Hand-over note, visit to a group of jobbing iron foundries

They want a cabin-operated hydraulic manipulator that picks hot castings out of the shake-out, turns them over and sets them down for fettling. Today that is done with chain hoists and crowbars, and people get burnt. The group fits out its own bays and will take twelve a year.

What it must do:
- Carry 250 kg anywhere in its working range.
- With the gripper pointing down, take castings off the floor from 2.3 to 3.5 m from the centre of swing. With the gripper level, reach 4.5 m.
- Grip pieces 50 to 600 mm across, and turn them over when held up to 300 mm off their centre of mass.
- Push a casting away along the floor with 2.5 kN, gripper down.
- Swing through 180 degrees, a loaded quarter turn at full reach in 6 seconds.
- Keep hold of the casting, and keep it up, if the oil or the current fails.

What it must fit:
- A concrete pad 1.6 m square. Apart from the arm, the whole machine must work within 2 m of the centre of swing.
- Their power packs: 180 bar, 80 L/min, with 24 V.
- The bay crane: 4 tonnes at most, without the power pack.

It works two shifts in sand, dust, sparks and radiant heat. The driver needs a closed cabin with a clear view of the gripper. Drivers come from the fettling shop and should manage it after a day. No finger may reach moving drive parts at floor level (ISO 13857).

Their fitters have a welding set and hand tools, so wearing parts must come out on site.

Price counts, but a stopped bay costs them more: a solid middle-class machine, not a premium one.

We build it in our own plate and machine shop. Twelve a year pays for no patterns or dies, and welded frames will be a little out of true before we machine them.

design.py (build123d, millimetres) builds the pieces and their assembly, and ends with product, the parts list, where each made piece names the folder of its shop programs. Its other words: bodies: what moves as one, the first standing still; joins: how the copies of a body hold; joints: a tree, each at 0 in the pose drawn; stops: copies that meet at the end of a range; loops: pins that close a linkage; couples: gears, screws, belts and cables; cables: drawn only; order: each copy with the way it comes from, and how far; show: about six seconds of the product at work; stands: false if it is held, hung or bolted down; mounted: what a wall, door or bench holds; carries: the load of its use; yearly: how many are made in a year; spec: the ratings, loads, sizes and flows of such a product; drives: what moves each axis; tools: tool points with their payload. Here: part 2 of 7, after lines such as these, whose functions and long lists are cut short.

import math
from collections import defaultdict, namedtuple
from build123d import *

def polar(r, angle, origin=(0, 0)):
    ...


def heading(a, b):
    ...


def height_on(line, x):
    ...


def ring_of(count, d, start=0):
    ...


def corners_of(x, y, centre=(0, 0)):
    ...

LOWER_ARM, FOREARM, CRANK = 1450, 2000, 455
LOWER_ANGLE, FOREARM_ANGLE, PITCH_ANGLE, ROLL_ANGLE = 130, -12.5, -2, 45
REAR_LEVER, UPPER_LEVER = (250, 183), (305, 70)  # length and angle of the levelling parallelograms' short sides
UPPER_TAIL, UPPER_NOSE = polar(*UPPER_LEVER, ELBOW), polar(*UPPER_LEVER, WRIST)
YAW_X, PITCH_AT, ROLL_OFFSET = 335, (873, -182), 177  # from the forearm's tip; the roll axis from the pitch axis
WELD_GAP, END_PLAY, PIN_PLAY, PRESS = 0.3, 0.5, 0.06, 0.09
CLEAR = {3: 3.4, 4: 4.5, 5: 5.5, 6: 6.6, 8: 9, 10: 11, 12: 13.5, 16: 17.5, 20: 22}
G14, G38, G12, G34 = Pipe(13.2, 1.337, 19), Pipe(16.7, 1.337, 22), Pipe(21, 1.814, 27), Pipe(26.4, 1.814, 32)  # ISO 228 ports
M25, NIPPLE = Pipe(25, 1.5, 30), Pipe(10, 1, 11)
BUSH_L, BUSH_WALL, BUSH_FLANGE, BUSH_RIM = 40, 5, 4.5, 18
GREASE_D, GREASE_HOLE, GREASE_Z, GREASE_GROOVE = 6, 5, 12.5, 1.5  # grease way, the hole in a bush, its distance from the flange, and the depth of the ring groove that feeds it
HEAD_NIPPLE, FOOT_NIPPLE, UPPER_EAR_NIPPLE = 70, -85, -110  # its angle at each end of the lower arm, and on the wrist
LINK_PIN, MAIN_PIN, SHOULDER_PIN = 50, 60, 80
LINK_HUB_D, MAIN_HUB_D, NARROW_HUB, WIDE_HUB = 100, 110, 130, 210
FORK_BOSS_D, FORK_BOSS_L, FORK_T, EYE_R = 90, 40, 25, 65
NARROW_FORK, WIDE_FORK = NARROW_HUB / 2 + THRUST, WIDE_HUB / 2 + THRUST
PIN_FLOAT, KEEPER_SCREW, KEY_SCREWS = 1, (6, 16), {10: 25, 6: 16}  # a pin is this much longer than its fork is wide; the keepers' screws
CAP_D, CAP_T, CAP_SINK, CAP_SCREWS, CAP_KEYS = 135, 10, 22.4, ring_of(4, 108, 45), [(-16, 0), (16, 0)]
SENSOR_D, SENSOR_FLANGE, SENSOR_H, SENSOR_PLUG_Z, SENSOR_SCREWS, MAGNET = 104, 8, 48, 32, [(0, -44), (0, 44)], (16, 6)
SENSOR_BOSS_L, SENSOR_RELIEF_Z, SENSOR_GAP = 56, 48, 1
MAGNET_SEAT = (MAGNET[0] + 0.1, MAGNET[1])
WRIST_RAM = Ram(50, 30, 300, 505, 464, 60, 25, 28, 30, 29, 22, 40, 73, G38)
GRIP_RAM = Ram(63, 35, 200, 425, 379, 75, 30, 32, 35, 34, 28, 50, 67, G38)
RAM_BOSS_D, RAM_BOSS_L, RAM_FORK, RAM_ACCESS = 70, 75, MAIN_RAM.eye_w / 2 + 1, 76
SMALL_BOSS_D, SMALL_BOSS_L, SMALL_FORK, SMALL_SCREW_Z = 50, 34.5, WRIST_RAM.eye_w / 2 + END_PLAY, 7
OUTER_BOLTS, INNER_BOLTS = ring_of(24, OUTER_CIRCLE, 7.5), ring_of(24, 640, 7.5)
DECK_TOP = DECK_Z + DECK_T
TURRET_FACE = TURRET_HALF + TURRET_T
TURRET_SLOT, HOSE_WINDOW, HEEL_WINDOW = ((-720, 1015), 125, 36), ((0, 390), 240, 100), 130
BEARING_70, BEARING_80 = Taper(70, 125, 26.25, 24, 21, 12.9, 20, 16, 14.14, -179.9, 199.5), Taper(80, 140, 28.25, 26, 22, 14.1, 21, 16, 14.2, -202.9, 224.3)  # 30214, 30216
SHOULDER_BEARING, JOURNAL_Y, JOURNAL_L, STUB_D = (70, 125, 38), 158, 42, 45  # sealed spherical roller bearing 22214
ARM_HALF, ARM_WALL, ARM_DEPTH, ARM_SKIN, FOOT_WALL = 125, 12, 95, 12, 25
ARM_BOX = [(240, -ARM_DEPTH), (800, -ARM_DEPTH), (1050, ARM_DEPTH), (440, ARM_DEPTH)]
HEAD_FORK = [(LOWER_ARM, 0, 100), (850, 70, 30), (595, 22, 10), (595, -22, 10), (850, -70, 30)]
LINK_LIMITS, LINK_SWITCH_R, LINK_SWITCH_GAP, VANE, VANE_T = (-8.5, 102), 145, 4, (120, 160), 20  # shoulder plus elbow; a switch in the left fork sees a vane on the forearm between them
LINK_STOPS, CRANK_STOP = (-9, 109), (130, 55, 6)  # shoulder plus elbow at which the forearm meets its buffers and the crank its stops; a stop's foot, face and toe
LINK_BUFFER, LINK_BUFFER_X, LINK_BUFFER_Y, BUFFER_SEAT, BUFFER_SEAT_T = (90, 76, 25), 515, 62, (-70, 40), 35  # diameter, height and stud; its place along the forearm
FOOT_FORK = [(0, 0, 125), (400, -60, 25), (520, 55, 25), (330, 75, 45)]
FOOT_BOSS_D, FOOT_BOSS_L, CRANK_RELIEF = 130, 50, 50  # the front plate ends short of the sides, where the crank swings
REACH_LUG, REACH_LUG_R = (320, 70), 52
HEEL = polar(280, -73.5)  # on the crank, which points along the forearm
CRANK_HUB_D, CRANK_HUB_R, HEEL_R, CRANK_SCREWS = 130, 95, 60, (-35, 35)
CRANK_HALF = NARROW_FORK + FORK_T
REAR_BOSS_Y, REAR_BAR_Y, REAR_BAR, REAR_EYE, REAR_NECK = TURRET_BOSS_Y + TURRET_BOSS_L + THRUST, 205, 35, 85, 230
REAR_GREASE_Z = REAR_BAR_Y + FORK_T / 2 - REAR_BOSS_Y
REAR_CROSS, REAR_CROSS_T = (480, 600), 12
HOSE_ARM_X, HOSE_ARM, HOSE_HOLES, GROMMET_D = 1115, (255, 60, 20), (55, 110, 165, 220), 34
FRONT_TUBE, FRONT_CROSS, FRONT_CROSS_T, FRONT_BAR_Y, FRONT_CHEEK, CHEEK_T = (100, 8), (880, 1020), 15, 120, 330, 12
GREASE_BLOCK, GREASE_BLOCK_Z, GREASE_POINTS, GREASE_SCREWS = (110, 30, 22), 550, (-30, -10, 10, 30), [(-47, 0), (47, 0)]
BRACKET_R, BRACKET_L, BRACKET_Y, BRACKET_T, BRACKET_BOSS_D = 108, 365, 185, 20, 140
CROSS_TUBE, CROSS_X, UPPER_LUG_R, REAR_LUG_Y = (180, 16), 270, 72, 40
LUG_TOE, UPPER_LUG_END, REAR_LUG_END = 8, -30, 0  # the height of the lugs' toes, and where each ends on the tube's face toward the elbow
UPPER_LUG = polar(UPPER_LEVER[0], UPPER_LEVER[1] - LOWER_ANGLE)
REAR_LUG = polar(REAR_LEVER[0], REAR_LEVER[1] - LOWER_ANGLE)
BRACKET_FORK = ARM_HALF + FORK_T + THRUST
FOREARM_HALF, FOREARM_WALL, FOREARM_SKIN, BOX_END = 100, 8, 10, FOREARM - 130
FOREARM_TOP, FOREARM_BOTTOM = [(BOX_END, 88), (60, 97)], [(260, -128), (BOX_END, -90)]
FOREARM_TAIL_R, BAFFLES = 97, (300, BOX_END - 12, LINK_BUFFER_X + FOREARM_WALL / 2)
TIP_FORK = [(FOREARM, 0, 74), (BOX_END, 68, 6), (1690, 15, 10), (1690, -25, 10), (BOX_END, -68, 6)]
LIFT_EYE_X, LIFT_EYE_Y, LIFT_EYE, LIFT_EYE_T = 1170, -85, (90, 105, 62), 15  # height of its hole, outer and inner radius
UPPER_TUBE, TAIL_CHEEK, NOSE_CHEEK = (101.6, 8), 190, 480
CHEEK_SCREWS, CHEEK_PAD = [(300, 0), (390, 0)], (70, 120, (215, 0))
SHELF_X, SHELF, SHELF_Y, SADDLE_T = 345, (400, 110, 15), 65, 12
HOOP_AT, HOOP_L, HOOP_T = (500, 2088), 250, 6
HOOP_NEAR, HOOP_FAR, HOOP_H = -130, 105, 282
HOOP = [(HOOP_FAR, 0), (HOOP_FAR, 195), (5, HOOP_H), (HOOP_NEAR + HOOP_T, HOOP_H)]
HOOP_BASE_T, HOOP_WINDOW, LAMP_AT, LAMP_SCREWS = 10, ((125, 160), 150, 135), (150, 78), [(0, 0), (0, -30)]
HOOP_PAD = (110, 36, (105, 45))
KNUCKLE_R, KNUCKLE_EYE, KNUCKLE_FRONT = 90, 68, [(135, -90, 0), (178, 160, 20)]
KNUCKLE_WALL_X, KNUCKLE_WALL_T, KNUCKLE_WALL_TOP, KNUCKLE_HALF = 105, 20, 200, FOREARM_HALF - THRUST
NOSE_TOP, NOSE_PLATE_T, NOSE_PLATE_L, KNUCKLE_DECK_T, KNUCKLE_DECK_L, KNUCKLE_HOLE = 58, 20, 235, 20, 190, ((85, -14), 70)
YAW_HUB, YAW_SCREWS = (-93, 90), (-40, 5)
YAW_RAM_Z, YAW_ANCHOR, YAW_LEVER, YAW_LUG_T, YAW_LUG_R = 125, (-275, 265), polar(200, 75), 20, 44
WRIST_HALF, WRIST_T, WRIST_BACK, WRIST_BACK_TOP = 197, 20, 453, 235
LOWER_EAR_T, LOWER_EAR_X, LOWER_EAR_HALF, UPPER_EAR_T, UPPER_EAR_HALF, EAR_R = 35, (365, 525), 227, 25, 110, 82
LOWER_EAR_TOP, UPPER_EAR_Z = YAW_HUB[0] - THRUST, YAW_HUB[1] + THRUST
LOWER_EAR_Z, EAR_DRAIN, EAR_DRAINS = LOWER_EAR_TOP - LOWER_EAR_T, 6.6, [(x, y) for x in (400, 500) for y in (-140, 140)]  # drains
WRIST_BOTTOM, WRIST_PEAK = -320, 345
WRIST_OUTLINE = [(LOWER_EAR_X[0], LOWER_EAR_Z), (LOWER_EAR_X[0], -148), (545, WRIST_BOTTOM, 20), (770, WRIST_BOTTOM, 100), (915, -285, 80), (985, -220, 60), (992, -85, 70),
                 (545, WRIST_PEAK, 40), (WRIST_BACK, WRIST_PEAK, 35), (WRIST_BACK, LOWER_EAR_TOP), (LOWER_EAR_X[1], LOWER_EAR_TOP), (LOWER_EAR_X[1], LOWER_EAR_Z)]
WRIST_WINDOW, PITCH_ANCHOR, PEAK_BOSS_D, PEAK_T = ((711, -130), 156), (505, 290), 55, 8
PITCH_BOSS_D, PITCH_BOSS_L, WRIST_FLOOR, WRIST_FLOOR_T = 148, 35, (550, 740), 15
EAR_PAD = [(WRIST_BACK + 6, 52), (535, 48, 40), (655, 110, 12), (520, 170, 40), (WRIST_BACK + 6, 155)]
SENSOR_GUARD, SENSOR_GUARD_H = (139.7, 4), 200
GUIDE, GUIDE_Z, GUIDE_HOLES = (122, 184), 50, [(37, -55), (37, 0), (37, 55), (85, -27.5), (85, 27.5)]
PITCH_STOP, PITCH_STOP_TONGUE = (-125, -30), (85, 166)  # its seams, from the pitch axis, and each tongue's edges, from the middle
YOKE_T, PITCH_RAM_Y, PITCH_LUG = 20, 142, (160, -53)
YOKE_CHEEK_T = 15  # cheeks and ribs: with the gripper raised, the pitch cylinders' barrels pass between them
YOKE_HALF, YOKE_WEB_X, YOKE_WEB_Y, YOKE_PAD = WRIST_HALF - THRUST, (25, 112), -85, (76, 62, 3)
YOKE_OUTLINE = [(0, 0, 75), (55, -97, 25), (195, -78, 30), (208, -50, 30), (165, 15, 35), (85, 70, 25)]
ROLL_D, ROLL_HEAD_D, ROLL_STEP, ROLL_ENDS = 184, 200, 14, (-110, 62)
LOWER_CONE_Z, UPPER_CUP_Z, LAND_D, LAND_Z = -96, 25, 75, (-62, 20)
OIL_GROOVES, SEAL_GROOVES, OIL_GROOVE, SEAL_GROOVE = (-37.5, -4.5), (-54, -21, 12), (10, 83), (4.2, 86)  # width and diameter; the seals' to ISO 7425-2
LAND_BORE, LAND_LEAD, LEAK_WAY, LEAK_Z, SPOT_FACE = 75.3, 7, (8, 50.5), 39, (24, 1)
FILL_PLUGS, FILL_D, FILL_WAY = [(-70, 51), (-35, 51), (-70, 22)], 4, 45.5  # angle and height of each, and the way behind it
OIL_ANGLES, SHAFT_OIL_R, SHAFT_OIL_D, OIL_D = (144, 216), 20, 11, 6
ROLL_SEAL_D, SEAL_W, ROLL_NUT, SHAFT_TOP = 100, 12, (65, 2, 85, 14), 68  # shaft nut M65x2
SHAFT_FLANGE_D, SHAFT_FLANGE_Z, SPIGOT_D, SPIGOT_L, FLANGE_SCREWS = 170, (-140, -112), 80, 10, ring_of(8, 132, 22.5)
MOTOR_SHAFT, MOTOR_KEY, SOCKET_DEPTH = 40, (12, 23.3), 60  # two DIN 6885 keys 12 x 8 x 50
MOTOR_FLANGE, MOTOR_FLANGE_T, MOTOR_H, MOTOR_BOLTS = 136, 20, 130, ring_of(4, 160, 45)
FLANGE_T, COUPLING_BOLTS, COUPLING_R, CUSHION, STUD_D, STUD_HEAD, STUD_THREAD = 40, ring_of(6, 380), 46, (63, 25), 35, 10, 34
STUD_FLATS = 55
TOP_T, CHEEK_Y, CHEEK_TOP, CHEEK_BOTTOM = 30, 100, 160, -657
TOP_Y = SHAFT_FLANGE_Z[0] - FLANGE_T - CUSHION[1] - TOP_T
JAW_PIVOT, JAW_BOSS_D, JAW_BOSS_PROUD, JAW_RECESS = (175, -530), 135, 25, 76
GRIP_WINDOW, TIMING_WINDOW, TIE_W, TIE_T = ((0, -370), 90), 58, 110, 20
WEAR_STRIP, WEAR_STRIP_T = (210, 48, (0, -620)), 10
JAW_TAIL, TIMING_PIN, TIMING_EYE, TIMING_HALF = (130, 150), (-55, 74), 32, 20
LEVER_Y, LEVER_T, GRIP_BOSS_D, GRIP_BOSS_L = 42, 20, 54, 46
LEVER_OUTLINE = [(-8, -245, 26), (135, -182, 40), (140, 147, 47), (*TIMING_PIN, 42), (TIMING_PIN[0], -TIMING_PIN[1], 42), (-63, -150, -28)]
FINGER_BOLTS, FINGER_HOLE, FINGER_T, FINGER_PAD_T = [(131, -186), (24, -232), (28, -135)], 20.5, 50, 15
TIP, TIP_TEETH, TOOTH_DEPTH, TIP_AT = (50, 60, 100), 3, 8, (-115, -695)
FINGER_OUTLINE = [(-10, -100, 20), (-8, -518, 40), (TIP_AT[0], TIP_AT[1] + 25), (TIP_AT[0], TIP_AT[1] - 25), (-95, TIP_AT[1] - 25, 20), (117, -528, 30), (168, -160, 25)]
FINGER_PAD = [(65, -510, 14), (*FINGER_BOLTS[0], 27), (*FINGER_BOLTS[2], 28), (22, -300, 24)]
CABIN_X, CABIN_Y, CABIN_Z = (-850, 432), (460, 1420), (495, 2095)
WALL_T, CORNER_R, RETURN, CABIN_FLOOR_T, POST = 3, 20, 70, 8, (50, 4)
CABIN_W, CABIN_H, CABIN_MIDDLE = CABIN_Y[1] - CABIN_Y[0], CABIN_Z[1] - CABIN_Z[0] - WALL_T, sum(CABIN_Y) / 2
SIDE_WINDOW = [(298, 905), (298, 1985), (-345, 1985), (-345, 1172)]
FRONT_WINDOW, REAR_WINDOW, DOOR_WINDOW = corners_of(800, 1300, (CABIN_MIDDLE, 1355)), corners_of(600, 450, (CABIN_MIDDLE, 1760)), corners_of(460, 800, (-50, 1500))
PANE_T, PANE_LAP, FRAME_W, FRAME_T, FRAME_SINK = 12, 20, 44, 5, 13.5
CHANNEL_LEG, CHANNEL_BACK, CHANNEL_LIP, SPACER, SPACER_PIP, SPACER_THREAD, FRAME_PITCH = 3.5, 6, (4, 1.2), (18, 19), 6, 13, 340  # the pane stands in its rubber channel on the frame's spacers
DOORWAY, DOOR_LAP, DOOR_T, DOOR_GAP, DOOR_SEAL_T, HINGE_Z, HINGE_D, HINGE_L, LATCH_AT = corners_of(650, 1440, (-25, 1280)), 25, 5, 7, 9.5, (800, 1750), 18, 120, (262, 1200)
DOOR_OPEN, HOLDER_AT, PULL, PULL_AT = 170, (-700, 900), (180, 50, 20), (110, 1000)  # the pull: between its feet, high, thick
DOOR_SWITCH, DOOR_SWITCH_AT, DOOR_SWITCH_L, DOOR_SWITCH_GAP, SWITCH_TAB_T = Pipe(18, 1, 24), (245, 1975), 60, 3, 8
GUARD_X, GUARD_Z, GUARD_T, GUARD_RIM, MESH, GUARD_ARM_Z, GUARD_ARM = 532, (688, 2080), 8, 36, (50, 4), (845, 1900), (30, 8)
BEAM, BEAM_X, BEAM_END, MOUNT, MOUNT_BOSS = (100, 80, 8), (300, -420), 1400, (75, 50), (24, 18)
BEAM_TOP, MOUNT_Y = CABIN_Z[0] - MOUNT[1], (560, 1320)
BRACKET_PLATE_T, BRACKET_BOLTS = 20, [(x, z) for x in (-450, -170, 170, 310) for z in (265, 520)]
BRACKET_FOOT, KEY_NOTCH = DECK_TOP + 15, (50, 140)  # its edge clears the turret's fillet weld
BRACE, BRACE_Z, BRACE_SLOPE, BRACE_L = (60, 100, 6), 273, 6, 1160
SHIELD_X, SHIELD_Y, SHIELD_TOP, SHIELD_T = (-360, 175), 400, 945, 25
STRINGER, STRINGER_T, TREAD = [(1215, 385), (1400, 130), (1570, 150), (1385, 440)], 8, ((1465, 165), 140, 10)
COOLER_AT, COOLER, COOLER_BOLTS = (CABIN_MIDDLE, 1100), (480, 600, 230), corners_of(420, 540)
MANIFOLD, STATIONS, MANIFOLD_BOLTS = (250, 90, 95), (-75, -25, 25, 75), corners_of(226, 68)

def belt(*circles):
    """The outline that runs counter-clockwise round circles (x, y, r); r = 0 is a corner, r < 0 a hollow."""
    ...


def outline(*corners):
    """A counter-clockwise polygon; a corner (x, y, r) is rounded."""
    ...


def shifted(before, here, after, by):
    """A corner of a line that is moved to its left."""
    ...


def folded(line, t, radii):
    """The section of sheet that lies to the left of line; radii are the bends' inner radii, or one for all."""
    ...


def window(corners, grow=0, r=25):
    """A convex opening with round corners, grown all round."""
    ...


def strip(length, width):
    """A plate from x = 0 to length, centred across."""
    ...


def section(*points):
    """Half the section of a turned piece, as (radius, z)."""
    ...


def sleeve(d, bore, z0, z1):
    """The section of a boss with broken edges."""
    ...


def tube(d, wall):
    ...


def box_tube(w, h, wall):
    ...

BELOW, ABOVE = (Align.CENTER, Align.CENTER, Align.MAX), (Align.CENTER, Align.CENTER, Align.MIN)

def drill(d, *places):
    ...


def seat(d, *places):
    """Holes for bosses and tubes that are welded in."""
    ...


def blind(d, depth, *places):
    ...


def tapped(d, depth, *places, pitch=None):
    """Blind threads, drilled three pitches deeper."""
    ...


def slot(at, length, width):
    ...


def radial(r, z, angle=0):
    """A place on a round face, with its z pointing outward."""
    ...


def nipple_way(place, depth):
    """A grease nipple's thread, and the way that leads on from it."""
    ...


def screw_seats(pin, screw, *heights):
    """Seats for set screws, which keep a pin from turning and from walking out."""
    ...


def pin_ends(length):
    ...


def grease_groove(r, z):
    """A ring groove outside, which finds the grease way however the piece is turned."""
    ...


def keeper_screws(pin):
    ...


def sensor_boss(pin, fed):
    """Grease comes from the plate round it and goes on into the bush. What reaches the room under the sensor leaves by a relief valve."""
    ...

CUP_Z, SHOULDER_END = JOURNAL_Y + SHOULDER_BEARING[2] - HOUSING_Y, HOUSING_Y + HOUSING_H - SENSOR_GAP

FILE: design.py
def make_shoulder_pin():
    """Turns with the crank, so that the sensor on its end reads the forearm's angle."""
    r, journal, end, stub = (SHOULDER_PIN - PIN_PLAY) / 2, SHOULDER_BEARING[0] / 2 - 0.01, JOURNAL_Y + JOURNAL_L, STUB_D / 2
    half = [(r, JOURNAL_Y - 2), (r - 0.7, JOURNAL_Y), (journal, JOURNAL_Y), (journal, end - 3), (journal - 1, end), (stub, end), (stub, SHOULDER_END - 1), (stub - 1, SHOULDER_END), (0, SHOULDER_END)]
    with BuildPart() as part:
        revolve(section(*half, *[(x, -z) for x, z in half[::-1]]), Axis.Z)
        blind(*MAGNET_SEAT, *pin_ends(2 * SHOULDER_END))
        screw_seats(SHOULDER_PIN, 16, *CRANK_SCREWS)
    return part.part


# ================================================================ lower arm and crank
def make_arm_side():
    with BuildPart() as part:
        extrude(outline(*ARM_BOX), ARM_WALL)
    return part.part


def arm_skin(length, t=ARM_SKIN):
    with BuildPart() as part:
        extrude(strip(length, 2 * (ARM_HALF - ARM_WALL)), t)
    return part.part


# the four plates between the sides, each from one point to another with its thickness to the left
ARM_SKINS = {"front": ((ARM_BOX[0][0] + CRANK_RELIEF, -ARM_DEPTH), ARM_BOX[1]), "back": (ARM_BOX[2], ARM_BOX[3])}
FOOT_SLOPE, HEAD_SLOPE = heading(ARM_BOX[0], ARM_BOX[3]), heading(ARM_BOX[1], ARM_BOX[2])


def end_wall(start, slope, inward, t=ARM_SKIN):
    """An end plate of the box, whose corners touch the front and back plates."""
    sine, cosine = math.sin(math.radians(slope)), math.cos(math.radians(slope))
    first = (start[0] + inward, -ARM_DEPTH + ARM_SKIN)
    return first, polar(math.floor((2 * (ARM_DEPTH - ARM_SKIN) - t * cosine) / sine * 2) / 2, slope, first)


ARM_SKINS |= {"foot": end_wall(ARM_BOX[0], FOOT_SLOPE, 65, FOOT_WALL), "head": end_wall(ARM_BOX[1], HEAD_SLOPE, -15)}


def make_arm_front():
    return arm_skin(math.dist(*ARM_SKINS["front"]))


def make_arm_back():
    return arm_skin(math.dist(*ARM_SKINS["back"]))


def make_arm_foot_wall():
    """Thick, as the reach cylinder pulls on it."""
    return arm_skin(math.dist(*ARM_SKINS["foot"]), FOOT_WALL)


def make_arm_head_wall():
    length = math.dist(*ARM_SKINS["head"])
    with BuildPart() as part:
        add(arm_skin(length))
        drill(20, (length / 2, 0))  # vent
    return part.part


FORK_NIPPLE, BOSS_NIPPLE = Pos(LOWER_ARM, 0) * radial(HEAD_FORK[0][2], FORK_T - GREASE_Z, HEAD_NIPPLE), radial(FOOT_BOSS_D / 2, GREASE_Z)


def make_head_fork():
    with BuildPart() as part:
        extrude(belt(*HEAD_FORK), FORK_T)
        seat(MAIN_HUB_D, (LOWER_ARM, 0))
        nipple_way(FORK_NIPPLE, HEAD_FORK[0][2] - MAIN_HUB_D / 2 + 2)
    return part.part


def make_tapped_head_fork():
    with BuildPart() as part:
        add(make_head_fork())
        drill(DOOR_SWITCH.d, (LOWER_ARM - LINK_SWITCH_R, 0))
    return part.part


def make_foot_fork():
    with BuildPart() as part:
        extrude(belt(*FOOT_FORK), FORK_T)
        seat(FOOT_BOSS_D, (0, 0))
        drill(RAM_ACCESS, REACH_LUG)
    return part.part


def make_head_boss():
    with BuildPart() as part:
        revolve(sleeve(MAIN_HUB_D, MAIN_PIN + 2 * BUSH_WALL, 0, BUSH_L), Axis.Z)
        revolve(grease_groove(MAIN_HUB_D / 2, BUSH_L - GREASE_Z), Axis.Z, mode=Mode.SUBTRACT)
        blind(GREASE_HOLE, MAIN_HUB_D / 2, radial(MAIN_HUB_D / 2, BUSH_L - GREASE_Z))
    return part.part


def make_foot_boss():
    with BuildPart() as part:
        revolve(sleeve(FOOT_BOSS_D, SHOULDER_PIN + 2 * BUSH_WALL, 0, FOOT_BOSS_L), Axis.Z)
        nipple_way(BOSS_NIPPLE, FOOT_BOSS_D / 2)
    return part.part


def make_reach_lug():
    start = polar(FOOT_WALL, FOOT_SLOPE + 90, ARM_SKINS["foot"][0])
    with BuildPart() as part:
        extrude(belt((*polar(30, FOOT_SLOPE, start), 0), (*polar(190, FOOT_SLOPE, start), 0), (*REACH_LUG, REACH_LUG_R)), FORK_T)
        seat(RAM_BOSS_D, REACH_LUG)
    return part.part


def make_buffer_seat():
    """Lies between the head forks, and carries the forearm's two buffers."""
    back, front = BUFFER_SEAT
    with BuildPart() as part:
        extrude(outline((back, -ARM_HALF), (front, -ARM_HALF), (front, ARM_HALF), (back, ARM_HALF)), BUFFER_SEAT_T)
        drill(16, (0, -LINK_BUFFER_Y), (0, LINK_BUFFER_Y))
    return part.part


def make_crank_stop():
    """Stands on the arm's front, in line with the foot wall; a crank plate's edge comes to lie flat on its face."""
    (foot, face, toe), x = CRANK_STOP, ARM_SKINS["front"][0][0]
    edge = FOREARM_ANGLE - LOWER_ANGLE + LINK_STOPS[1] - math.degrees(math.asin((CRANK_HUB_R - EYE_R) / CRANK))
    start = polar(CRANK_HUB_R, edge + 90)
    heel = (x, height_on((start, polar(CRANK, edge, start)), x))
    with BuildPart() as part:
        extrude(outline((x, -ARM_DEPTH), heel, (*polar(face, edge, heel), 10), (x + foot, -ARM_DEPTH - toe), (x + foot, -ARM_DEPTH)), FORK_T)
    return part.part


def make_crank_plate():
    with BuildPart() as part:
        extrude(belt((0, 0, CRANK_HUB_R), (*HEEL, HEEL_R), (CRANK, 0, EYE_R)), FORK_T)
        seat(CRANK_HUB_D, (0, 0))
        seat(RAM_BOSS_D, HEEL)
        seat(FORK_BOSS_D, (CRANK, 0))
    return part.part


def make_crank_hub():
    with BuildPart() as part:
        revolve(sleeve(CRANK_HUB_D, SHOULDER_PIN, -CRANK_HALF, CRANK_HALF), Axis.Z)
        blind(16, CRANK_HUB_D / 2, *[radial(CRANK_HUB_D / 2, z) for z in CRANK_SCREWS])
    return part.part


# ================================================================ rear and front link
def eye_bar(length, half, eye, neck, hole, t=FORK_T):
    """A bar along +x with an eye at the origin."""
    with BuildPart() as part:
        extrude(belt((0, 0, eye), (neck, -half - 200, -200), (length, -half, 0), (length, half, 0), (neck, half + 200, -200)), t)
        seat(hole, (0, 0))
    return part.part


REAR_NIPPLE = radial(REAR_EYE, FORK_T / 2, 180)


def make_rear_foot_bar():
    with BuildPart() as part:
        add(eye_bar(REAR_CROSS[1], REAR_BAR, REAR_EYE, REAR_NECK, MAIN_HUB_D))
        nipple_way(REAR_NIPPLE, REAR_EYE - MAIN_HUB_D / 2 + 2)
    return part.part


def make_rear_head_bar():
    return eye_bar(LOWER_ARM - REAR_CROSS[0], REAR_BAR, EYE_R, REAR_NECK, FORK_BOSS_D)


def make_rear_cross_plate():
    with BuildPart() as part:
        extrude(strip(REAR_CROSS[1] - REAR_CROSS[0], 2 * (REAR_BAR_Y + FORK_T)), REAR_CROSS_T)
    return part.part


def make_rear_boss():
    return sensor_boss(LINK_PIN, REAR_GREASE_Z)


def make_hose_arm():
    length, width, t = HOSE_ARM
    with BuildPart() as part:
        extrude(outline((0, -width / 2), (length, -width / 2, 15), (length, width / 2, 15), (0, width / 2)), t)
        drill(GROMMET_D, *[(x, 0) for x in HOSE_HOLES])  # a hose's crimped end passes
    return part.part


def make_front_bar():
    return eye_bar(LOWER_ARM - FRONT_CROSS[0], FRONT_TUBE[0] / 2, EYE_R, REAR_NECK, FORK_BOSS_D)


def make_front_cross_plate():
    length = FRONT_CROSS[1] - FRONT_CROSS[0]
    with BuildPart() as part:
        extrude(strip(length, 2 * (FRONT_BAR_Y + FORK_T)), FRONT_CROSS_T)
        drill(56, (length / 2, 0))  # plug weld
    return part.part


GREASE_SEAT = radial(FRONT_TUBE[0] / 2, GREASE_BLOCK_Z, -90)


def make_front_tube():
    with BuildPart() as part:
        extrude(box_tube(FRONT_TUBE[0], *FRONT_TUBE), FRONT_CROSS[1] - EYE_R)
        blind(6, FRONT_TUBE[1], *[GREASE_SEAT * Pos(*at) for at in GREASE_SCREWS])
    return part.part


def link_cheek(length, half):
    with BuildPart() as part:
        extrude(belt((0, 0, EYE_R + 3), (length - 10, 10 - half, 10), (length - 10, half - 10, 10)), CHEEK_T)
        seat(LINK_HUB_D, (0, 0))
    return part.part


def make_front_cheek():
    return link_cheek(FRONT_CHEEK, 30)


# ================================================================ elbow bracket
BRACKET_OUTLINE = [(0, 0, BRACKET_R), (BRACKET_L - 8, 8 - BRACKET_R, 8), (BRACKET_L - 8, BRACKET_R - 8, 8)]


def make_blind_elbow_cheek():
    with BuildPart() as part:
        extrude(belt(*BRACKET_OUTLINE), BRACKET_T)
    return part.part


def make_open_elbow_cheek():
    with BuildPart() as part:
        extrude(belt(*BRACKET_OUTLINE), BRACKET_T)
        Hole(MAIN_PIN / 2 + 1)
        drill(10, *CAP_SCREWS)
        drill(20, (CROSS_X, 0))  # vents the tube
    return part.part


def make_elbow_boss():
    with BuildPart() as part:
        revolve(sleeve(BRACKET_BOSS_D, MAIN_PIN, 0, BRACKET_Y - BRACKET_FORK), Axis.Z)
    return part.part


def make_elbow_tube():
    with BuildPart() as part:
        extrude(box_tube(CROSS_TUBE[0], *CROSS_TUBE), BRACKET_Y, both=True)
    return part.part


def tube_lug(eye, r, end, hole, t):
    """Sits on the cross tube like a saddle, from the middle of the far corner round the near one, and is welded all round with a fillet of 8 throat."""
    (size, wall), way = CROSS_TUBE, 1 if eye[1] > 0 else -1
    corner = (CROSS_X + size / 2 - 2 * wall, way * (size / 2 - 2 * wall))
    root = [(CROSS_X - size / 2 - LUG_TOE, end), (CROSS_X, end), corner, polar(2 * wall + LUG_TOE, way * 45, corner)]
    with BuildPart() as part:
        extrude(belt((*eye, r), *[(*p, 0) for p in root[::way]]), t)
        extrude(window(corners_of(size, size, (CROSS_X, 0)), r=2 * wall), t, mode=Mode.SUBTRACT)
        seat(hole, eye)
    return part.part


def make_upper_lug():
    return tube_lug(UPPER_LUG, UPPER_LUG_R, UPPER_LUG_END, FORK_BOSS_D, FORK_T)


def make_rear_lug():
    return tube_lug(REAR_LUG, EYE_R + 3, REAR_LUG_END, LINK_HUB_D, BRACKET_T)


# ================================================================ forearm
FOREARM_INSIDE = 2 * (FOREARM_HALF - FOREARM_WALL)


def make_forearm_side():
    with BuildPart() as part:
        extrude(belt((0, 0, FOREARM_TAIL_R), *[(*p, 0) for p in FOREARM_BOTTOM + FOREARM_TOP]), FOREARM_WALL)
        seat(MAIN_HUB_D, (0, 0))
        seat(LINK_HUB_D, (CRANK, 0))
    return part.part


def make_forearm_top():
    with BuildPart() as part:
        extrude(strip(math.dist(*FOREARM_TOP), FOREARM_INSIDE), FOREARM_SKIN)
    return part.part


def make_forearm_bottom():
    with BuildPart() as part:
        extrude(strip(math.dist(*FOREARM_BOTTOM), FOREARM_INSIDE), FOREARM_SKIN)
        drill(50, (CRANK - FOREARM_BOTTOM[0][0], 0))  # for the grease line
    return part.part


def baffle_line(x):
    return (x, height_on(FOREARM_BOTTOM, x) + FOREARM_SKIN), (x, height_on(FOREARM_TOP, x) - FOREARM_SKIN)


def baffle(x):
    height = math.dist(*baffle_line(x))
    with BuildPart() as part:
        extrude(strip(height, FOREARM_INSIDE), FOREARM_WALL)
        drill(60, (height / 2, 0))
    return part.part


def make_rear_baffle():
    return baffle(BAFFLES[0])


def make_front_baffle():
    return baffle(BAFFLES[1])


def make_buffer_baffle():
    """Backs the bottom plate where it meets the buffers."""
    return baffle(BAFFLES[2])


def make_tapped_tip_fork():
    with BuildPart() as part:
        extrude(belt(*TIP_FORK), FORK_T)
        with Locations((FOREARM, 0)):
            Hole(MAIN_PIN / 2)
            drill(10, *CAP_SCREWS)
    return part.part


def make_limit_vane():
    first, last = (LOWER_ANGLE - 180 - FOREARM_ANGLE - limit for limit in LINK_LIMITS[::-1])
    with BuildPart() as part:
        with BuildSketch(Plane.XZ.rotated((0, 0, first))):
            with Locations((VANE[0], 0)):
                Rectangle(VANE[1] - VANE[0], VANE_T, align=Align.MIN)
        revolve(axis=Axis.Z, revolution_arc=last - first)
    return part.part


def make_lifting_eye():
    high, outer, inner = LIFT_EYE
    with BuildPart() as part:
        extrude(belt((-outer - 10, 0, 0), (outer + 70, 0, 0), (outer + 70, 12, 0), (outer + 50, 62, -45), (0, high, outer)), LIFT_EYE_T)
        drill(2 * inner, (0, high))
    return part.part


# ================================================================ upper link
def make_upper_tube():
    with BuildPart() as part:
        extrude(tube(*UPPER_TUBE), FOREARM - 2 * EYE_R)
        blind(12, 2 * UPPER_TUBE[1], *[radial(UPPER_TUBE[0] / 2, FOREARM - EYE_R - x, angle) for x, _ in CHEEK_SCREWS for angle in (0, 180)])
    return part.part


def make_tail_cheek():
    return link_cheek(TAIL_CHEEK, 45)


def make_nose_cheek():
    with BuildPart() as part:
        add(link_cheek(NOSE_CHEEK, 62))
        drill(CLEAR[12], *CHEEK_SCREWS)
    return part.part


def make_cheek_pad():
    with BuildPart() as part:
        extrude(window(corners_of(*CHEEK_PAD), r=4), HOOP_T)
    return part.part


def make_saddle():
    half = SHELF[1] / 2
    with BuildPart() as part:
        extrude(outline((-half, 20), (half, 20), (half, SHELF_Y), (-half, SHELF_Y)), SADDLE_T)
        Hole(UPPER_TUBE[0] / 2 + 0.1)
    return part.part


SHELF_MANIFOLD, SHELF_JUNCTION, JUNCTION_SCREWS = 65, -150, [(0, -40), (0, 40)]


def make_valve_shelf():
    with BuildPart() as part:
        extrude(window(corners_of(*SHELF[:2]), r=8), SHELF[2])
        with Locations((SHELF_MANIFOLD, 0)):
            drill(10, *MANIFOLD_BOLTS)
        with Locations((SHELF_JUNCTION, 0)):
            drill(6, *JUNCTION_SCREWS)
    return part.part


def make_hoop_post():
    """Stands on the sloping tube and carries the guard's base level."""
    tube_top = [polar(UPPER_TUBE[0] / 2, FOREARM_ANGLE + 90, p) for p in (UPPER_TAIL, UPPER_NOSE)]
    feet = [(x, height_on(tube_top, HOOP_AT[0] + x) - HOOP_AT[1]) for x in (15, HOOP_L - 15)]
    with BuildPart() as part:
        extrude(outline(*feet, (HOOP_L - 15, 0), (15, 0)), SADDLE_T)
    return part.part


def make_hoop_base():
    with BuildPart() as part:
        extrude(outline((0, HOOP_NEAR + HOOP_T), (HOOP_L, HOOP_NEAR + HOOP_T), (HOOP_L, HOOP_FAR - HOOP_T), (0, HOOP_FAR - HOOP_T)), HOOP_BASE_T)
        with Locations(LAMP_AT):
            drill(CLEAR[8], *LAMP_SCREWS)
    return part.part


def make_hoop_side():  # welded on, as the whole hoop would close round the brake's ram
    at, w, h = HOOP_WINDOW
    with BuildPart() as part:
        extrude(window(corners_of(HOOP_L, HOOP_H, (HOOP_L / 2, HOOP_H / 2)), r=3), HOOP_T)
        extrude(window(corners_of(w, h, at), r=12), HOOP_T, mode=Mode.SUBTRACT)
    return part.part


def make_hoop_pad():
    with BuildPart() as part:
        extrude(window(corners_of(*HOOP_PAD), r=6), HOOP_T)
    return part.part


def make_hoop_guard():
    with BuildPart() as part:
        extrude(folded(HOOP, HOOP_T, 2 * HOOP_T), HOOP_L)
        slope = Plane(origin=(*[(a + b) / 2 for a, b in zip(HOOP[1], HOOP[2])], HOOP_L / 2), x_dir=(0, 0, 1), z_dir=(*polar(1, heading(HOOP[1], HOOP[2]) + 90), 0))
        with BuildSketch(slope):
            RectangleRounded(HOOP_L - 60, 66, 12)
        extrude(amount=HOOP_T, mode=Mode.SUBTRACT)
    return part.part


# ================================================================ knuckle
UPPER_EYE = polar(*UPPER_LEVER)
KNUCKLE_ROOT = KNUCKLE_WALL_X + KNUCKLE_WALL_T


def make_knuckle_side():
    with BuildPart() as part:
        extrude(belt((0, 0, KNUCKLE_R), *KNUCKLE_FRONT, (*UPPER_EYE, KNUCKLE_EYE), (-268, 232, -260)), FORK_T)
        seat(MAIN_HUB_D, (0, 0))
        seat(FORK_BOSS_D, UPPER_EYE)
    return part.part


def make_knuckle_wall():
    with BuildPart() as part:
        extrude(strip(KNUCKLE_WALL_TOP + KNUCKLE_R, 2 * NARROW_FORK), KNUCKLE_WALL_T)
    return part.part


def make_knuckle_deck():
    with BuildPart() as part:
        extrude(strip(KNUCKLE_DECK_L, LINK_HUB_D), KNUCKLE_DECK_T)
        seat(LINK_HUB_D, (YAW_X - KNUCKLE_ROOT, 0))
    return part.part


def make_nose_plate():
    """Its gusset rises to the side plate."""
    with BuildPart() as part:
        extrude(outline((0, -KNUCKLE_R), (NOSE_PLATE_L, -KNUCKLE_R, 10), (NOSE_PLATE_L, NOSE_TOP, 10), (150, NOSE_TOP, 10), (90, 135, 30), (0, 175)), NOSE_PLATE_T)
        drill(KNUCKLE_HOLE[1], KNUCKLE_HOLE[0])
    return part.part


def make_yaw_hub():
    with BuildPart() as part:
        revolve(sleeve(LINK_HUB_D, MAIN_PIN, *YAW_HUB), Axis.Z)
        blind(12, LINK_HUB_D / 2, *[radial(LINK_HUB_D / 2, z) for z in YAW_SCREWS])
    return part.part


def make_yaw_anchor():
    with BuildPart() as part:
        extrude(belt((90, KNUCKLE_HALF, 0), (172, KNUCKLE_HALF, 0), (112, 215, 55), (*YAW_ANCHOR, YAW_LUG_R), (50, 135, -40)), YAW_LUG_T)
        seat(SMALL_BOSS_D, YAW_ANCHOR)
    return part.part


# ================================================================ wrist housing
def make_wrist_side():
    with BuildPart() as part:
        extrude(outline(*WRIST_OUTLINE), WRIST_T)
        drill(WRIST_WINDOW[1], WRIST_WINDOW[0])
        seat(PITCH_BOSS_D, PITCH_AT)
        seat(PEAK_BOSS_D, PITCH_ANCHOR)
    return part.part


def make_wrist_back():
    with BuildPart() as part:
        extrude(strip(WRIST_BACK_TOP - LOWER_EAR_TOP, 2 * WRIST_HALF), WRIST_T)
    return part.part


def make_wrist_floor():
    length = WRIST_FLOOR[1] - WRIST_FLOOR[0]
    with BuildPart() as part:
        extrude(strip(length, 2 * WRIST_HALF), WRIST_FLOOR_T)
        drill(80, (length / 2, 0))  # lets sand fall out
    return part.part


def make_pitch_stop():
    """With the fingers down the yoke's web lies against its two tongues, so that a push on the fingers passes the cylinders by."""
    (back, front), (inner, outer), face = PITCH_STOP, PITCH_STOP_TONGUE, YOKE_WEB_X[0]
    half = [(back, -WRIST_HALF), (front, -WRIST_HALF), (front, -outer, 10), (face, -outer), (face, -inner), (0, face - inner, 20)]
    with BuildPart() as part:
        extrude(outline(*half, *[(x, -y, *r) for x, y, *r in half[::-1]]), YOKE_T)
    return part.part


def make_hose_guide():
    """Keeps the roll unit's hoses at the wrist's back, outside the circle in which the roll motor swings."""
    length, half = GUIDE[0], GUIDE[1] / 2
    with BuildPart() as part:
        extrude(outline((0, -half), (length, -half, 60), (length, half, 60), (0, half)), HOSE_ARM[2])
        drill(GROMMET_D, *GUIDE_HOLES)
    return part.part


EAR_NIPPLES = Pos(YAW_X, 0) * radial(EAR_R, GREASE_Z, UPPER_EAR_NIPPLE), Pos(YAW_X, 0) * radial(EAR_R, LOWER_EAR_T - GREASE_Z, 180)


def make_lower_ear():
    (x0, x1), half = LOWER_EAR_X, LOWER_EAR_HALF
    with BuildPart() as part:
        extrude(belt((YAW_X, 0, EAR_R), (x0, -half, 0), (x1, -half, 0), (x1, half, 0), (x0, half, 0)), LOWER_EAR_T)
        seat(MAIN_HUB_D, (YAW_X, 0))
        drill(EAR_DRAIN, *EAR_DRAINS)
        nipple_way(EAR_NIPPLES[1], EAR_R - MAIN_HUB_D / 2 + 2)
    return part.part


def make_upper_ear():
    with BuildPart() as part:
        extrude(belt((YAW_X, 0, EAR_R), (WRIST_BACK, -UPPER_EAR_HALF, 0), (WRIST_BACK, UPPER_EAR_HALF, 0)), UPPER_EAR_T)
        seat(MAIN_HUB_D, (YAW_X, 0))
        nipple_way(EAR_NIPPLES[0], EAR_R - MAIN_HUB_D / 2 + 2)
    return part.part


def make_ear_boss():
    return sensor_boss(MAIN_PIN, GREASE_Z)


def make_sensor_guard():
    with BuildPart() as part:
        extrude(tube(*SENSOR_GUARD), SENSOR_GUARD_H)
        blind(20, 10, radial(SENSOR_GUARD[0] / 2, SENSOR_BOSS_L - UPPER_EAR_T + SENSOR_PLUG_Z))  # for the sensor's lead
        blind(20, 10, radial(SENSOR_GUARD[0] / 2, SENSOR_RELIEF_Z - UPPER_EAR_T, 180))  # for the relief valve
    return part.part

YAW_PIN_AT = (YAW_X + YAW_LEVER[0], YAW_LEVER[1])


def make_yaw_horn():
    with BuildPart() as part:
        extrude(belt((*YAW_PIN_AT, YAW_LUG_R), (WRIST_BACK, UPPER_EAR_HALF + 10, 0), (WRIST_BACK, WRIST_HALF + WRIST_T, 0)), YAW_LUG_T)
        seat(SMALL_BOSS_D, YAW_PIN_AT)
    return part.part


def make_pitch_boss():
    with BuildPart() as part:
        revolve(sleeve(PITCH_BOSS_D, MAIN_PIN, 0, PITCH_BOSS_L), Axis.Z)
        tapped(10, 19, *[(x, y, PITCH_BOSS_L) for x, y in CAP_SCREWS])
    return part.part


def make_peak_boss():
    with BuildPart() as part:
        revolve(sleeve(PEAK_BOSS_D, WRIST_RAM.pin, 0, WRIST_HALF + WRIST_T + 2 * PEAK_T - PITCH_RAM_Y - SMALL_FORK), Axis.Z)
    return part.part


def make_peak_doubler():
    with BuildPart() as part:
        extrude(outline((WRIST_BACK + 7, 236), (640, 236, 4), (540, WRIST_PEAK - 7, 35), (WRIST_BACK + 7, WRIST_PEAK - 7, 30)), PEAK_T)
        seat(PEAK_BOSS_D, PITCH_ANCHOR)
    return part.part


def make_peak_lug():
    face = WRIST_BACK + WRIST_T
    with BuildPart() as part:
        extrude(belt((face, 90, 0), (face + 25, 90, 0), (*PITCH_ANCHOR, 46), (face, WRIST_BACK_TOP, 0)), WRIST_T)
        seat(SMALL_BOSS_D, PITCH_ANCHOR)
    return part.part


def make_ear_pad():
    with BuildPart() as part:
        extrude(outline(*EAR_PAD), HOOP_T)
        extrude(window(corners_of(50, 26, (495, 108)), r=4), HOOP_T, mode=Mode.SUBTRACT)  # plug weld
    return part.part


def make_rubbing_pad():
    with BuildPart() as part:
        extrude(outline((768, -305, 5), (890, -280, 5), (890, -235), (768, -235, 5)), CHEEK_T)
        drill(PITCH_BOSS_D + 24, PITCH_AT)
    return part.part


# ================================================================ pitch yoke and roll unit
def make_yoke_cheek():
    with BuildPart() as part:
        extrude(belt(*YOKE_OUTLINE), YOKE_CHEEK_T)
        seat(MAIN_HUB_D, (0, 0))
        seat(SMALL_BOSS_D, PITCH_LUG)
    return part.part


def make_yoke_pad():
    with BuildPart() as part:
        extrude(window(corners_of(*YOKE_PAD[:2], PITCH_LUG), r=8), YOKE_PAD[2])
        drill(WRIST_RAM.pin + 2, PITCH_LUG)
    return part.part


def make_yoke_rib():
    with BuildPart() as part:
        extrude(belt((0, 0, 75), (20, YOKE_WEB_Y, 0), (114, YOKE_WEB_Y, 0), (*PITCH_LUG, 45)), YOKE_CHEEK_T)
        seat(MAIN_HUB_D, (0, 0))
        seat(SMALL_BOSS_D, PITCH_LUG)
    return part.part


def make_yoke_web():
    """Ties the cheeks and ribs together and cradles the roll housing."""
    (back, front), half = YOKE_WEB_X, YOKE_HALF - YOKE_CHEEK_T
    with BuildPart() as part:
        extrude(outline((back, -half), (front, -half), (front, half), (back, half)), YOKE_T)
        seat(ROLL_D, (ROLL_OFFSET, 0))
    return part.part


def make_yoke_gusset():
    """Takes the gripper's moment from the roll housing into hub and web."""
    body, head, step = ROLL_OFFSET - ROLL_D / 2, ROLL_OFFSET - ROLL_HEAD_D / 2, ROLL_STEP - END_PLAY
    with BuildPart() as part:
        extrude(outline((25, YOKE_WEB_Y), (body, YOKE_WEB_Y), (body, step), (head, step), (head, 42), (25, 42)), FORK_T)
        seat(MAIN_HUB_D, (0, 0))
    return part.part


OIL_PORTS = [radial(ROLL_D / 2 - SPOT_FACE[1], z, angle) for angle, z in zip(OIL_ANGLES, OIL_GROOVES)]  # each feeds a ring groove
FILL_PORTS = [radial(ROLL_HEAD_D / 2, z, angle) for angle, z in FILL_PLUGS]


def make_roll_housing():
    """Both bearings run in oil. A way joins their rooms, and what passes the seals leaves by the brake's leak port, so that the lip seal bears no pressure."""
    (low, top), r, head = ROLL_ENDS, ROLL_D / 2, ROLL_HEAD_D / 2
    lower, upper, land, cup = BEARING_80.od / 2, BEARING_70.od / 2, LAND_BORE / 2, LOWER_CONE_Z + BEARING_80.t
    grooves = sorted([(z, *OIL_GROOVE) for z in OIL_GROOVES] + [(z, *SEAL_GROOVE) for z in SEAL_GROOVES], reverse=True)
    grooves = [p for z, w, d in grooves for p in ((land, z + w / 2), (d / 2, z + w / 2), (d / 2, z - w / 2), (land, z - w / 2))]
    with BuildPart() as part:
        revolve(section((lower + 1, low), (r - 1, low), (r, low + 1), (r, ROLL_STEP), (head, ROLL_STEP), (head, top - 2), (head - 2, top), (upper + 1, top), (upper, top - 2), (upper, UPPER_CUP_Z),
                        (upper - 7, UPPER_CUP_Z), (upper - 7, LAND_Z[1]), (land + 1, LAND_Z[1]), (land, LAND_Z[1] - 1), *grooves, (land, LAND_Z[0] + 1), (land + 1, LAND_Z[0]), (lower - 8, LAND_Z[0]), (lower - 8, cup),
                        (lower, cup), (lower, low + 2)), Axis.Z)
        tapped(12, 24, *[(x, y, top) for x, y in MOTOR_BOLTS])
        blind(*SPOT_FACE, *[port * Pos(0, 0, SPOT_FACE[1]) for port in OIL_PORTS])  # sealing faces to ISO 1179-1
        tapped(G14.d, 14, *OIL_PORTS, pitch=G14.pitch)
        blind(OIL_D, r - OIL_GROOVE[1] / 2, *OIL_PORTS)
        blind(LEAK_WAY[0], LAND_Z[1] - LAND_Z[0], (LEAK_WAY[1], 0, LAND_Z[1]))
        tapped(NIPPLE.d, 10, *FILL_PORTS, pitch=NIPPLE.pitch)
        blind(FILL_D, FILL_WAY, *FILL_PORTS)
    return part.part


def make_roll_shaft():
    """The seals run on its hardened land; a long lead-in and countersunk cross holes let it pass through them."""
    (z0, z1), land = SHAFT_FLANGE_Z, LAND_D / 2 - PIN_PLAY / 2
    spigot, flange, seal, lower, upper, thread = SPIGOT_D / 2 - 0.1, SHAFT_FLANGE_D / 2, ROLL_SEAL_D / 2, BEARING_80.bore / 2 + 0.01, BEARING_70.bore / 2 - 0.01, ROLL_NUT[0] / 2
    seat_top, nut_z, socket = LOWER_CONE_Z + BEARING_80.b, UPPER_CUP_Z + BEARING_70.t - 1, MOTOR_SHAFT / 2
    with BuildPart() as part:
        revolve(section((0, z0 - SPIGOT_L), (spigot - 1, z0 - SPIGOT_L), (spigot, z0 - SPIGOT_L + 1), (spigot, z0), (flange, z0), (flange, z1 - 1), (flange - 1, z1), (seal, z1), (seal, LOWER_CONE_Z - 3), (seal - 1.5, LOWER_CONE_Z),
                        (lower, LOWER_CONE_Z), (lower, seat_top - 2), (lower - 0.7, seat_top), (land, seat_top), (land, LAND_Z[1]), (upper, LAND_Z[1] + LAND_LEAD), (upper, nut_z - 1), (upper - 1, nut_z), (thread - 1.5, nut_z),
                        (thread - 1.5, nut_z + 4), (thread, nut_z + 4), (thread, SHAFT_TOP - 1.5), (thread - 1.5, SHAFT_TOP), (socket + 1, SHAFT_TOP), (socket, SHAFT_TOP - 1), (socket, SHAFT_TOP - SOCKET_DEPTH), (0, SHAFT_TOP - SOCKET_DEPTH)), Axis.Z)
        with Locations((0, 0, SHAFT_TOP)):
            Box(2 * MOTOR_KEY[1], MOTOR_KEY[0], SOCKET_DEPTH - 8, align=BELOW, mode=Mode.SUBTRACT)
        drill(16, *FLANGE_SCREWS)
        for angle, z in zip((0, 180), OIL_GROOVES):
            port = Pos(*polar(SHAFT_OIL_R, angle), z0 - SPIGOT_L) * Rot(180, 0, 0)
            tapped(G14.d, 14, port, pitch=G14.pitch)
            blind(SHAFT_OIL_D, z + 4 - z0 + SPIGOT_L, port)
            with Locations(radial(land, z, angle)):
                CounterSinkHole(OIL_D / 2, OIL_D / 2 + 1, land - SHAFT_OIL_R, counter_sink_angle=90)
    return part.part


def make_roll_flange():
    with BuildPart() as part:
        extrude(belt(*[c for bolt, hollow in zip(COUPLING_BOLTS, ring_of(6, 440, 30)) for c in ((*bolt, COUPLING_R), (*hollow, -55))]), FLANGE_T)
        Hole(SPIGOT_D / 2)
        drill(CLEAR[16], *FLANGE_SCREWS)
        drill(CLEAR[20], *COUPLING_BOLTS)
    return part.part


STUD_L = 2 * CUSHION[1] + TOP_T


def make_cushion_stud():
    """Its bolt draws it solid against the flange, which squeezes its two cushions by a set amount."""
    r, head = STUD_D / 2, CUSHION[0] / 2
    with BuildPart() as part:
        revolve(section((0, -STUD_L - STUD_HEAD), (head - 2, -STUD_L - STUD_HEAD), (head, 2 - STUD_L - STUD_HEAD), (head, -STUD_L), (r, -STUD_L), (r, -1), (r - 1, 0), (0, 0)), Axis.Z)
        with Locations(*[(0, way * (STUD_FLATS + STUD_HEAD) / 2, -STUD_L) for way in (-1, 1)]):  # for a spanner
            Box(CUSHION[0], STUD_HEAD, STUD_HEAD, align=BELOW, mode=Mode.SUBTRACT)
        tapped(20, STUD_THREAD, (0, 0))
    return part.part


# ================================================================ gripper
def make_gripper_top():
    ends, (x, y) = COUPLING_BOLTS[0][0], (CHEEK_TOP - 18, COUPLING_BOLTS[1][1] + 10)
    with BuildPart() as part:
        extrude(belt((ends, 0, COUPLING_R), (x, y, 30), (-x, y, 30), (-ends, 0, COUPLING_R), (-x, -y, 30), (x, -y, 30)), TOP_T)
        Hole(SPIGOT_D / 2 + 15)
        drill(STUD_D + 2, *COUPLING_BOLTS)
    return part.part


LEFT_TIMING = (-JAW_PIVOT[0] - TIMING_PIN[0], JAW_PIVOT[1] + TIMING_PIN[1])
RIGHT_TIMING = (JAW_PIVOT[0] + TIMING_PIN[0], JAW_PIVOT[1] - TIMING_PIN[1])


def make_gripper_cheek():
    (x, y), r = JAW_PIVOT, JAW_BOSS_D / 2 + 3
    with BuildPart() as part:
        extrude(belt((-75, CHEEK_BOTTOM + 40, 40), (75, CHEEK_BOTTOM + 40, 40), (x, y, r), (CHEEK_TOP, TOP_Y, 0), (-CHEEK_TOP, TOP_Y, 0), (-x, y, r)), FORK_T)
        seat(FORK_BOSS_D, (x, y), (-x, y))
        drill(GRIP_WINDOW[1], GRIP_WINDOW[0])
        drill(TIMING_WINDOW, LEFT_TIMING)
    return part.part


def make_wear_strip():
    with BuildPart() as part:
        extrude(window(corners_of(*WEAR_STRIP), r=22), WEAR_STRIP_T)
    return part.part


def make_gripper_tie():
    with BuildPart() as part:
        extrude(strip(TIE_W, 2 * CHEEK_Y), TIE_T)
    return part.part


def make_jaw_boss():
    face = CHEEK_Y + FORK_T - NARROW_FORK
    r, head, recess, bore, top = FORK_BOSS_D / 2, JAW_BOSS_D / 2, JAW_RECESS / 2, LINK_PIN / 2, face + JAW_BOSS_PROUD
    with BuildPart() as part:
        revolve(section((bore + 1, 0), (r - 1, 0), (r, 1), (r, face), (head, face), (head, top - 4), (head - 4, top), (recess + 1, top), (recess, top - 1), (recess, FORK_BOSS_L), (bore + 1, FORK_BOSS_L), (bore, FORK_BOSS_L - 1), (bore, 1)), Axis.Z)
        tapped(KEEPER_SCREW[0], 14, *[(x, y, FORK_BOSS_L) for x, y in keeper_screws(LINK_PIN)])
    return part.part


def make_jaw_lever():
    """One plate for both jaws: the timing link takes its upper hole on the left jaw and its lower one on the right."""
    with BuildPart() as part:
        extrude(belt(*LEVER_OUTLINE), LEVER_T)
        seat(LINK_HUB_D, (0, 0))
        seat(GRIP_BOSS_D, JAW_TAIL, TIMING_PIN, (TIMING_PIN[0], -TIMING_PIN[1]))
        drill(FINGER_HOLE, *FINGER_BOLTS)
    return part.part


def make_finger():
    with BuildPart() as part:
        extrude(outline(*FINGER_OUTLINE), FINGER_T)
        drill(FINGER_HOLE, *FINGER_BOLTS)
    return part.part


def make_finger_pad():
    with BuildPart() as part:
        extrude(belt(*FINGER_PAD), FINGER_PAD_T)
        drill(CLEAR[20], *FINGER_BOLTS)
    return part.part


def make_finger_shim():
    """Its thickness is picked on assembly, to fill what the rolled plates of the finger leave between the levers."""
    with BuildPart() as part:
        extrude(belt(*[(*at, 22) for at in FINGER_BOLTS[::-1]]), LEVER_Y - FINGER_T / 2 - FINGER_PAD_T)
        drill(FINGER_HOLE, *FINGER_BOLTS)
    return part.part


def make_finger_tip():
    """Its teeth bite into the casting's skin."""
    length, pitch = TIP[0], TIP[1] / TIP_TEETH
    teeth = [p for k in range(TIP_TEETH, 0, -1) for y in [k * pitch - TIP[1] / 2] for p in ((0, y - pitch / 2 + 3), (0, y - pitch / 2 - 3), (TOOTH_DEPTH, y - pitch, 3))][:-1]
    with BuildPart() as part:
        extrude(outline((TOOTH_DEPTH, -TIP[1] / 2), (length, -TIP[1] / 2, 4), (length, TIP[1] / 2, 4), (TOOTH_DEPTH, TIP[1] / 2), *teeth), TIP[2])
    return part.part


def make_timing_link():
    length = math.dist(LEFT_TIMING, RIGHT_TIMING)
    with BuildPart() as part:
        extrude(belt((0, 0, TIMING_EYE), (length / 2, -TIMING_HALF - 400, -400), (length, 0, TIMING_EYE), (length / 2, TIMING_HALF + 400, -400)), GRIP_RAM.eye_w)
        drill(GRIP_RAM.pin + 4, (0, 0), (length, 0))
    return part.part


# ================================================================ cabin bracket
BRACKET_FACE = TURRET_FACE + BRACKET_PLATE_T
BRACE_X = [x + (BEAM[0] + BRACE[0]) / 2 for x in BEAM_X]


def make_bracket_plate():
    with BuildPart() as part:
        extrude(outline((-490, BRACKET_FOOT, 10), (450, BRACKET_FOOT, 10), (425, 400, 30), (345, 555, 20), (-490, 555, 20)), BRACKET_PLATE_T)
        drill(CLEAR[20], *BRACKET_BOLTS)
        slot(*HOSE_WINDOW)
        for x in [x for x, y in INNER_BOLTS if abs(y - BRACKET_FACE) < 20]:  # room for a socket and torque wrench on the ring's screws
            extrude(window(corners_of(KEY_NOTCH[0], 2 * KEY_NOTCH[1], (x, DECK_TOP)), r=20), BRACKET_PLATE_T, mode=Mode.SUBTRACT)
    return part.part


def make_cabin_beam():
    with BuildPart() as part:
        extrude(box_tube(*BEAM), BEAM_END - BRACKET_FACE)
        blind(MOUNT_BOSS[0] + WELD_GAP, BEAM[2], *[radial(BEAM[1] / 2, y - BRACKET_FACE, 90) for y in MOUNT_Y])
    return part.part


def make_mount_boss():
    r, length = MOUNT_BOSS[0] / 2, MOUNT_BOSS[1]
    with BuildPart() as part:
        revolve(section((0, -length), (r - 1, -length), (r, 1 - length), (r, -1), (r - 1, 0), (0, 0)), Axis.Z)
        Hole(12 / 2)
    return part.part


def make_cabin_rail():
    with BuildPart() as part:
        extrude(box_tube(*BEAM), BEAM_X[0] - BEAM_X[1] - BEAM[0])
    return part.part


def make_cabin_brace():
    """Mitred to stand on the bracket plate."""
    with BuildPart() as part:
        extrude(box_tube(*BRACE), BRACE_L)
        extrude(box_tube(*BRACE), -BRACE[1])
        split(bisect_by=Plane.XY.rotated((BRACE_SLOPE, 0, 0)))
    return part.part


def make_cabin_shield():
    with BuildPart() as part:
        extrude(outline((SHIELD_X[0], BEAM_TOP), (SHIELD_X[1], BEAM_TOP), (SHIELD_X[1], SHIELD_TOP, 10), (-60, SHIELD_TOP, 60), (SHIELD_X[0], BEAM_TOP + 150, 60)), SHIELD_T)
    return part.part


def make_step_stringer():
    with BuildPart() as part:
        extrude(outline(*[(*p, 8) for p in STRINGER]), STRINGER_T)
    return part.part


def make_step_tread():
    length = BRACE_X[0] - BRACE_X[1] - STRINGER_T
    with BuildPart() as part:
        extrude(strip(length, TREAD[1]), TREAD[2])
        drill(24, *[(length * (k + 0.5) / 9, y) for k in range(9) for y in (-32, 32)])
    return part.part


# ================================================================ cabin
CABIN_L = CABIN_X[1] - CABIN_X[0]
END_WALL = [(-CABIN_W / 2, RETURN), (-CABIN_W / 2, 0), (CABIN_W / 2, 0), (CABIN_W / 2, RETURN)]
GUARD_SCREW = 40  # behind the cabin's front


def on_end_wall(points):
    """Places (y, z) of the machine on a folded end wall, whose outside is its plane XZ."""
    return [(y - CABIN_MIDDLE, z - CABIN_Z[0]) for y, z in points]


def frame_screws(opening):
    """Evenly spaced along each side of a window, just outside its rubber channel."""
    middle = tuple(sum(c[k] for c in opening) / len(opening) for k in (0, 1))
    ring = sorted(opening, key=lambda c: heading(middle, c))
    ring = [shifted(ring[k - 1], c, ring[(k + 1) % len(ring)], -PANE_LAP - CHANNEL_BACK - SPACER[0] / 2) for k, c in enumerate(ring)]
    runs = [(a, heading(a, b), math.dist(a, b), round(math.dist(a, b) / FRAME_PITCH + 0.4)) for a, b in zip(ring, ring[1:] + ring[:1])]
    return [polar(round(length * (k + 0.5) / count), way, a) for a, way, length, count in runs for k in range(count)]


def make_cabin_front():
    with BuildPart() as part:
        extrude(folded(END_WALL, WALL_T, CORNER_R), CABIN_H)
        extrude(Plane.XZ * window(on_end_wall(FRONT_WINDOW)), -WALL_T, mode=Mode.SUBTRACT)
        seat(SPACER_PIP, *[Pos(x, 0, z) * Rot(90, 0, 0) for x, z in on_end_wall(frame_screws(FRONT_WINDOW))])
        drill(CLEAR[8], *[Pos(0, GUARD_SCREW, z - CABIN_Z[0]) * Rot(0, 90, 0) for z in GUARD_ARM_Z])
    return part.part


def make_cabin_back():
    (x, z), = on_end_wall([COOLER_AT])
    with BuildPart() as part:
        extrude(folded(END_WALL, WALL_T, CORNER_R), CABIN_H)
        extrude(Plane.XZ * window(on_end_wall(REAR_WINDOW)), -WALL_T, mode=Mode.SUBTRACT)
        for up in (-150, 150):  # air to and from the filter unit
            extrude(Plane.XZ * window(corners_of(300, 90, (x, z + up))), -WALL_T, mode=Mode.SUBTRACT)
        drill(CLEAR[8], *[Pos(x + a, 0, z + b) * Rot(90, 0, 0) for a, b in COOLER_BOLTS])
    return part.part


def cabin_side(opening, d, holes):
    with BuildPart() as part:
        extrude(outline((CABIN_X[0] + RETURN, CABIN_Z[0]), (CABIN_X[1] - RETURN, CABIN_Z[0]), (CABIN_X[1] - RETURN, CABIN_Z[0] + CABIN_H), (CABIN_X[0] + RETURN, CABIN_Z[0] + CABIN_H)), WALL_T)
        extrude(window(opening), WALL_T, mode=Mode.SUBTRACT)
        drill(d, *holes)
    return part.part


def make_cabin_window_wall():
    return cabin_side(SIDE_WINDOW, SPACER_PIP + WELD_GAP, frame_screws(SIDE_WINDOW))


def make_cabin_door_wall():
    return cabin_side(DOORWAY, CLEAR[8], [HOLDER_AT])


CABIN_PLAN = corners_of(CABIN_L, CABIN_W, (sum(CABIN_X) / 2, CABIN_MIDDLE))
CABIN_MOUNTS = [(x, y) for x in BEAM_X for y in MOUNT_Y]
CABIN_GLANDS = [(x, 540) for x in (-560, -610, -660)]
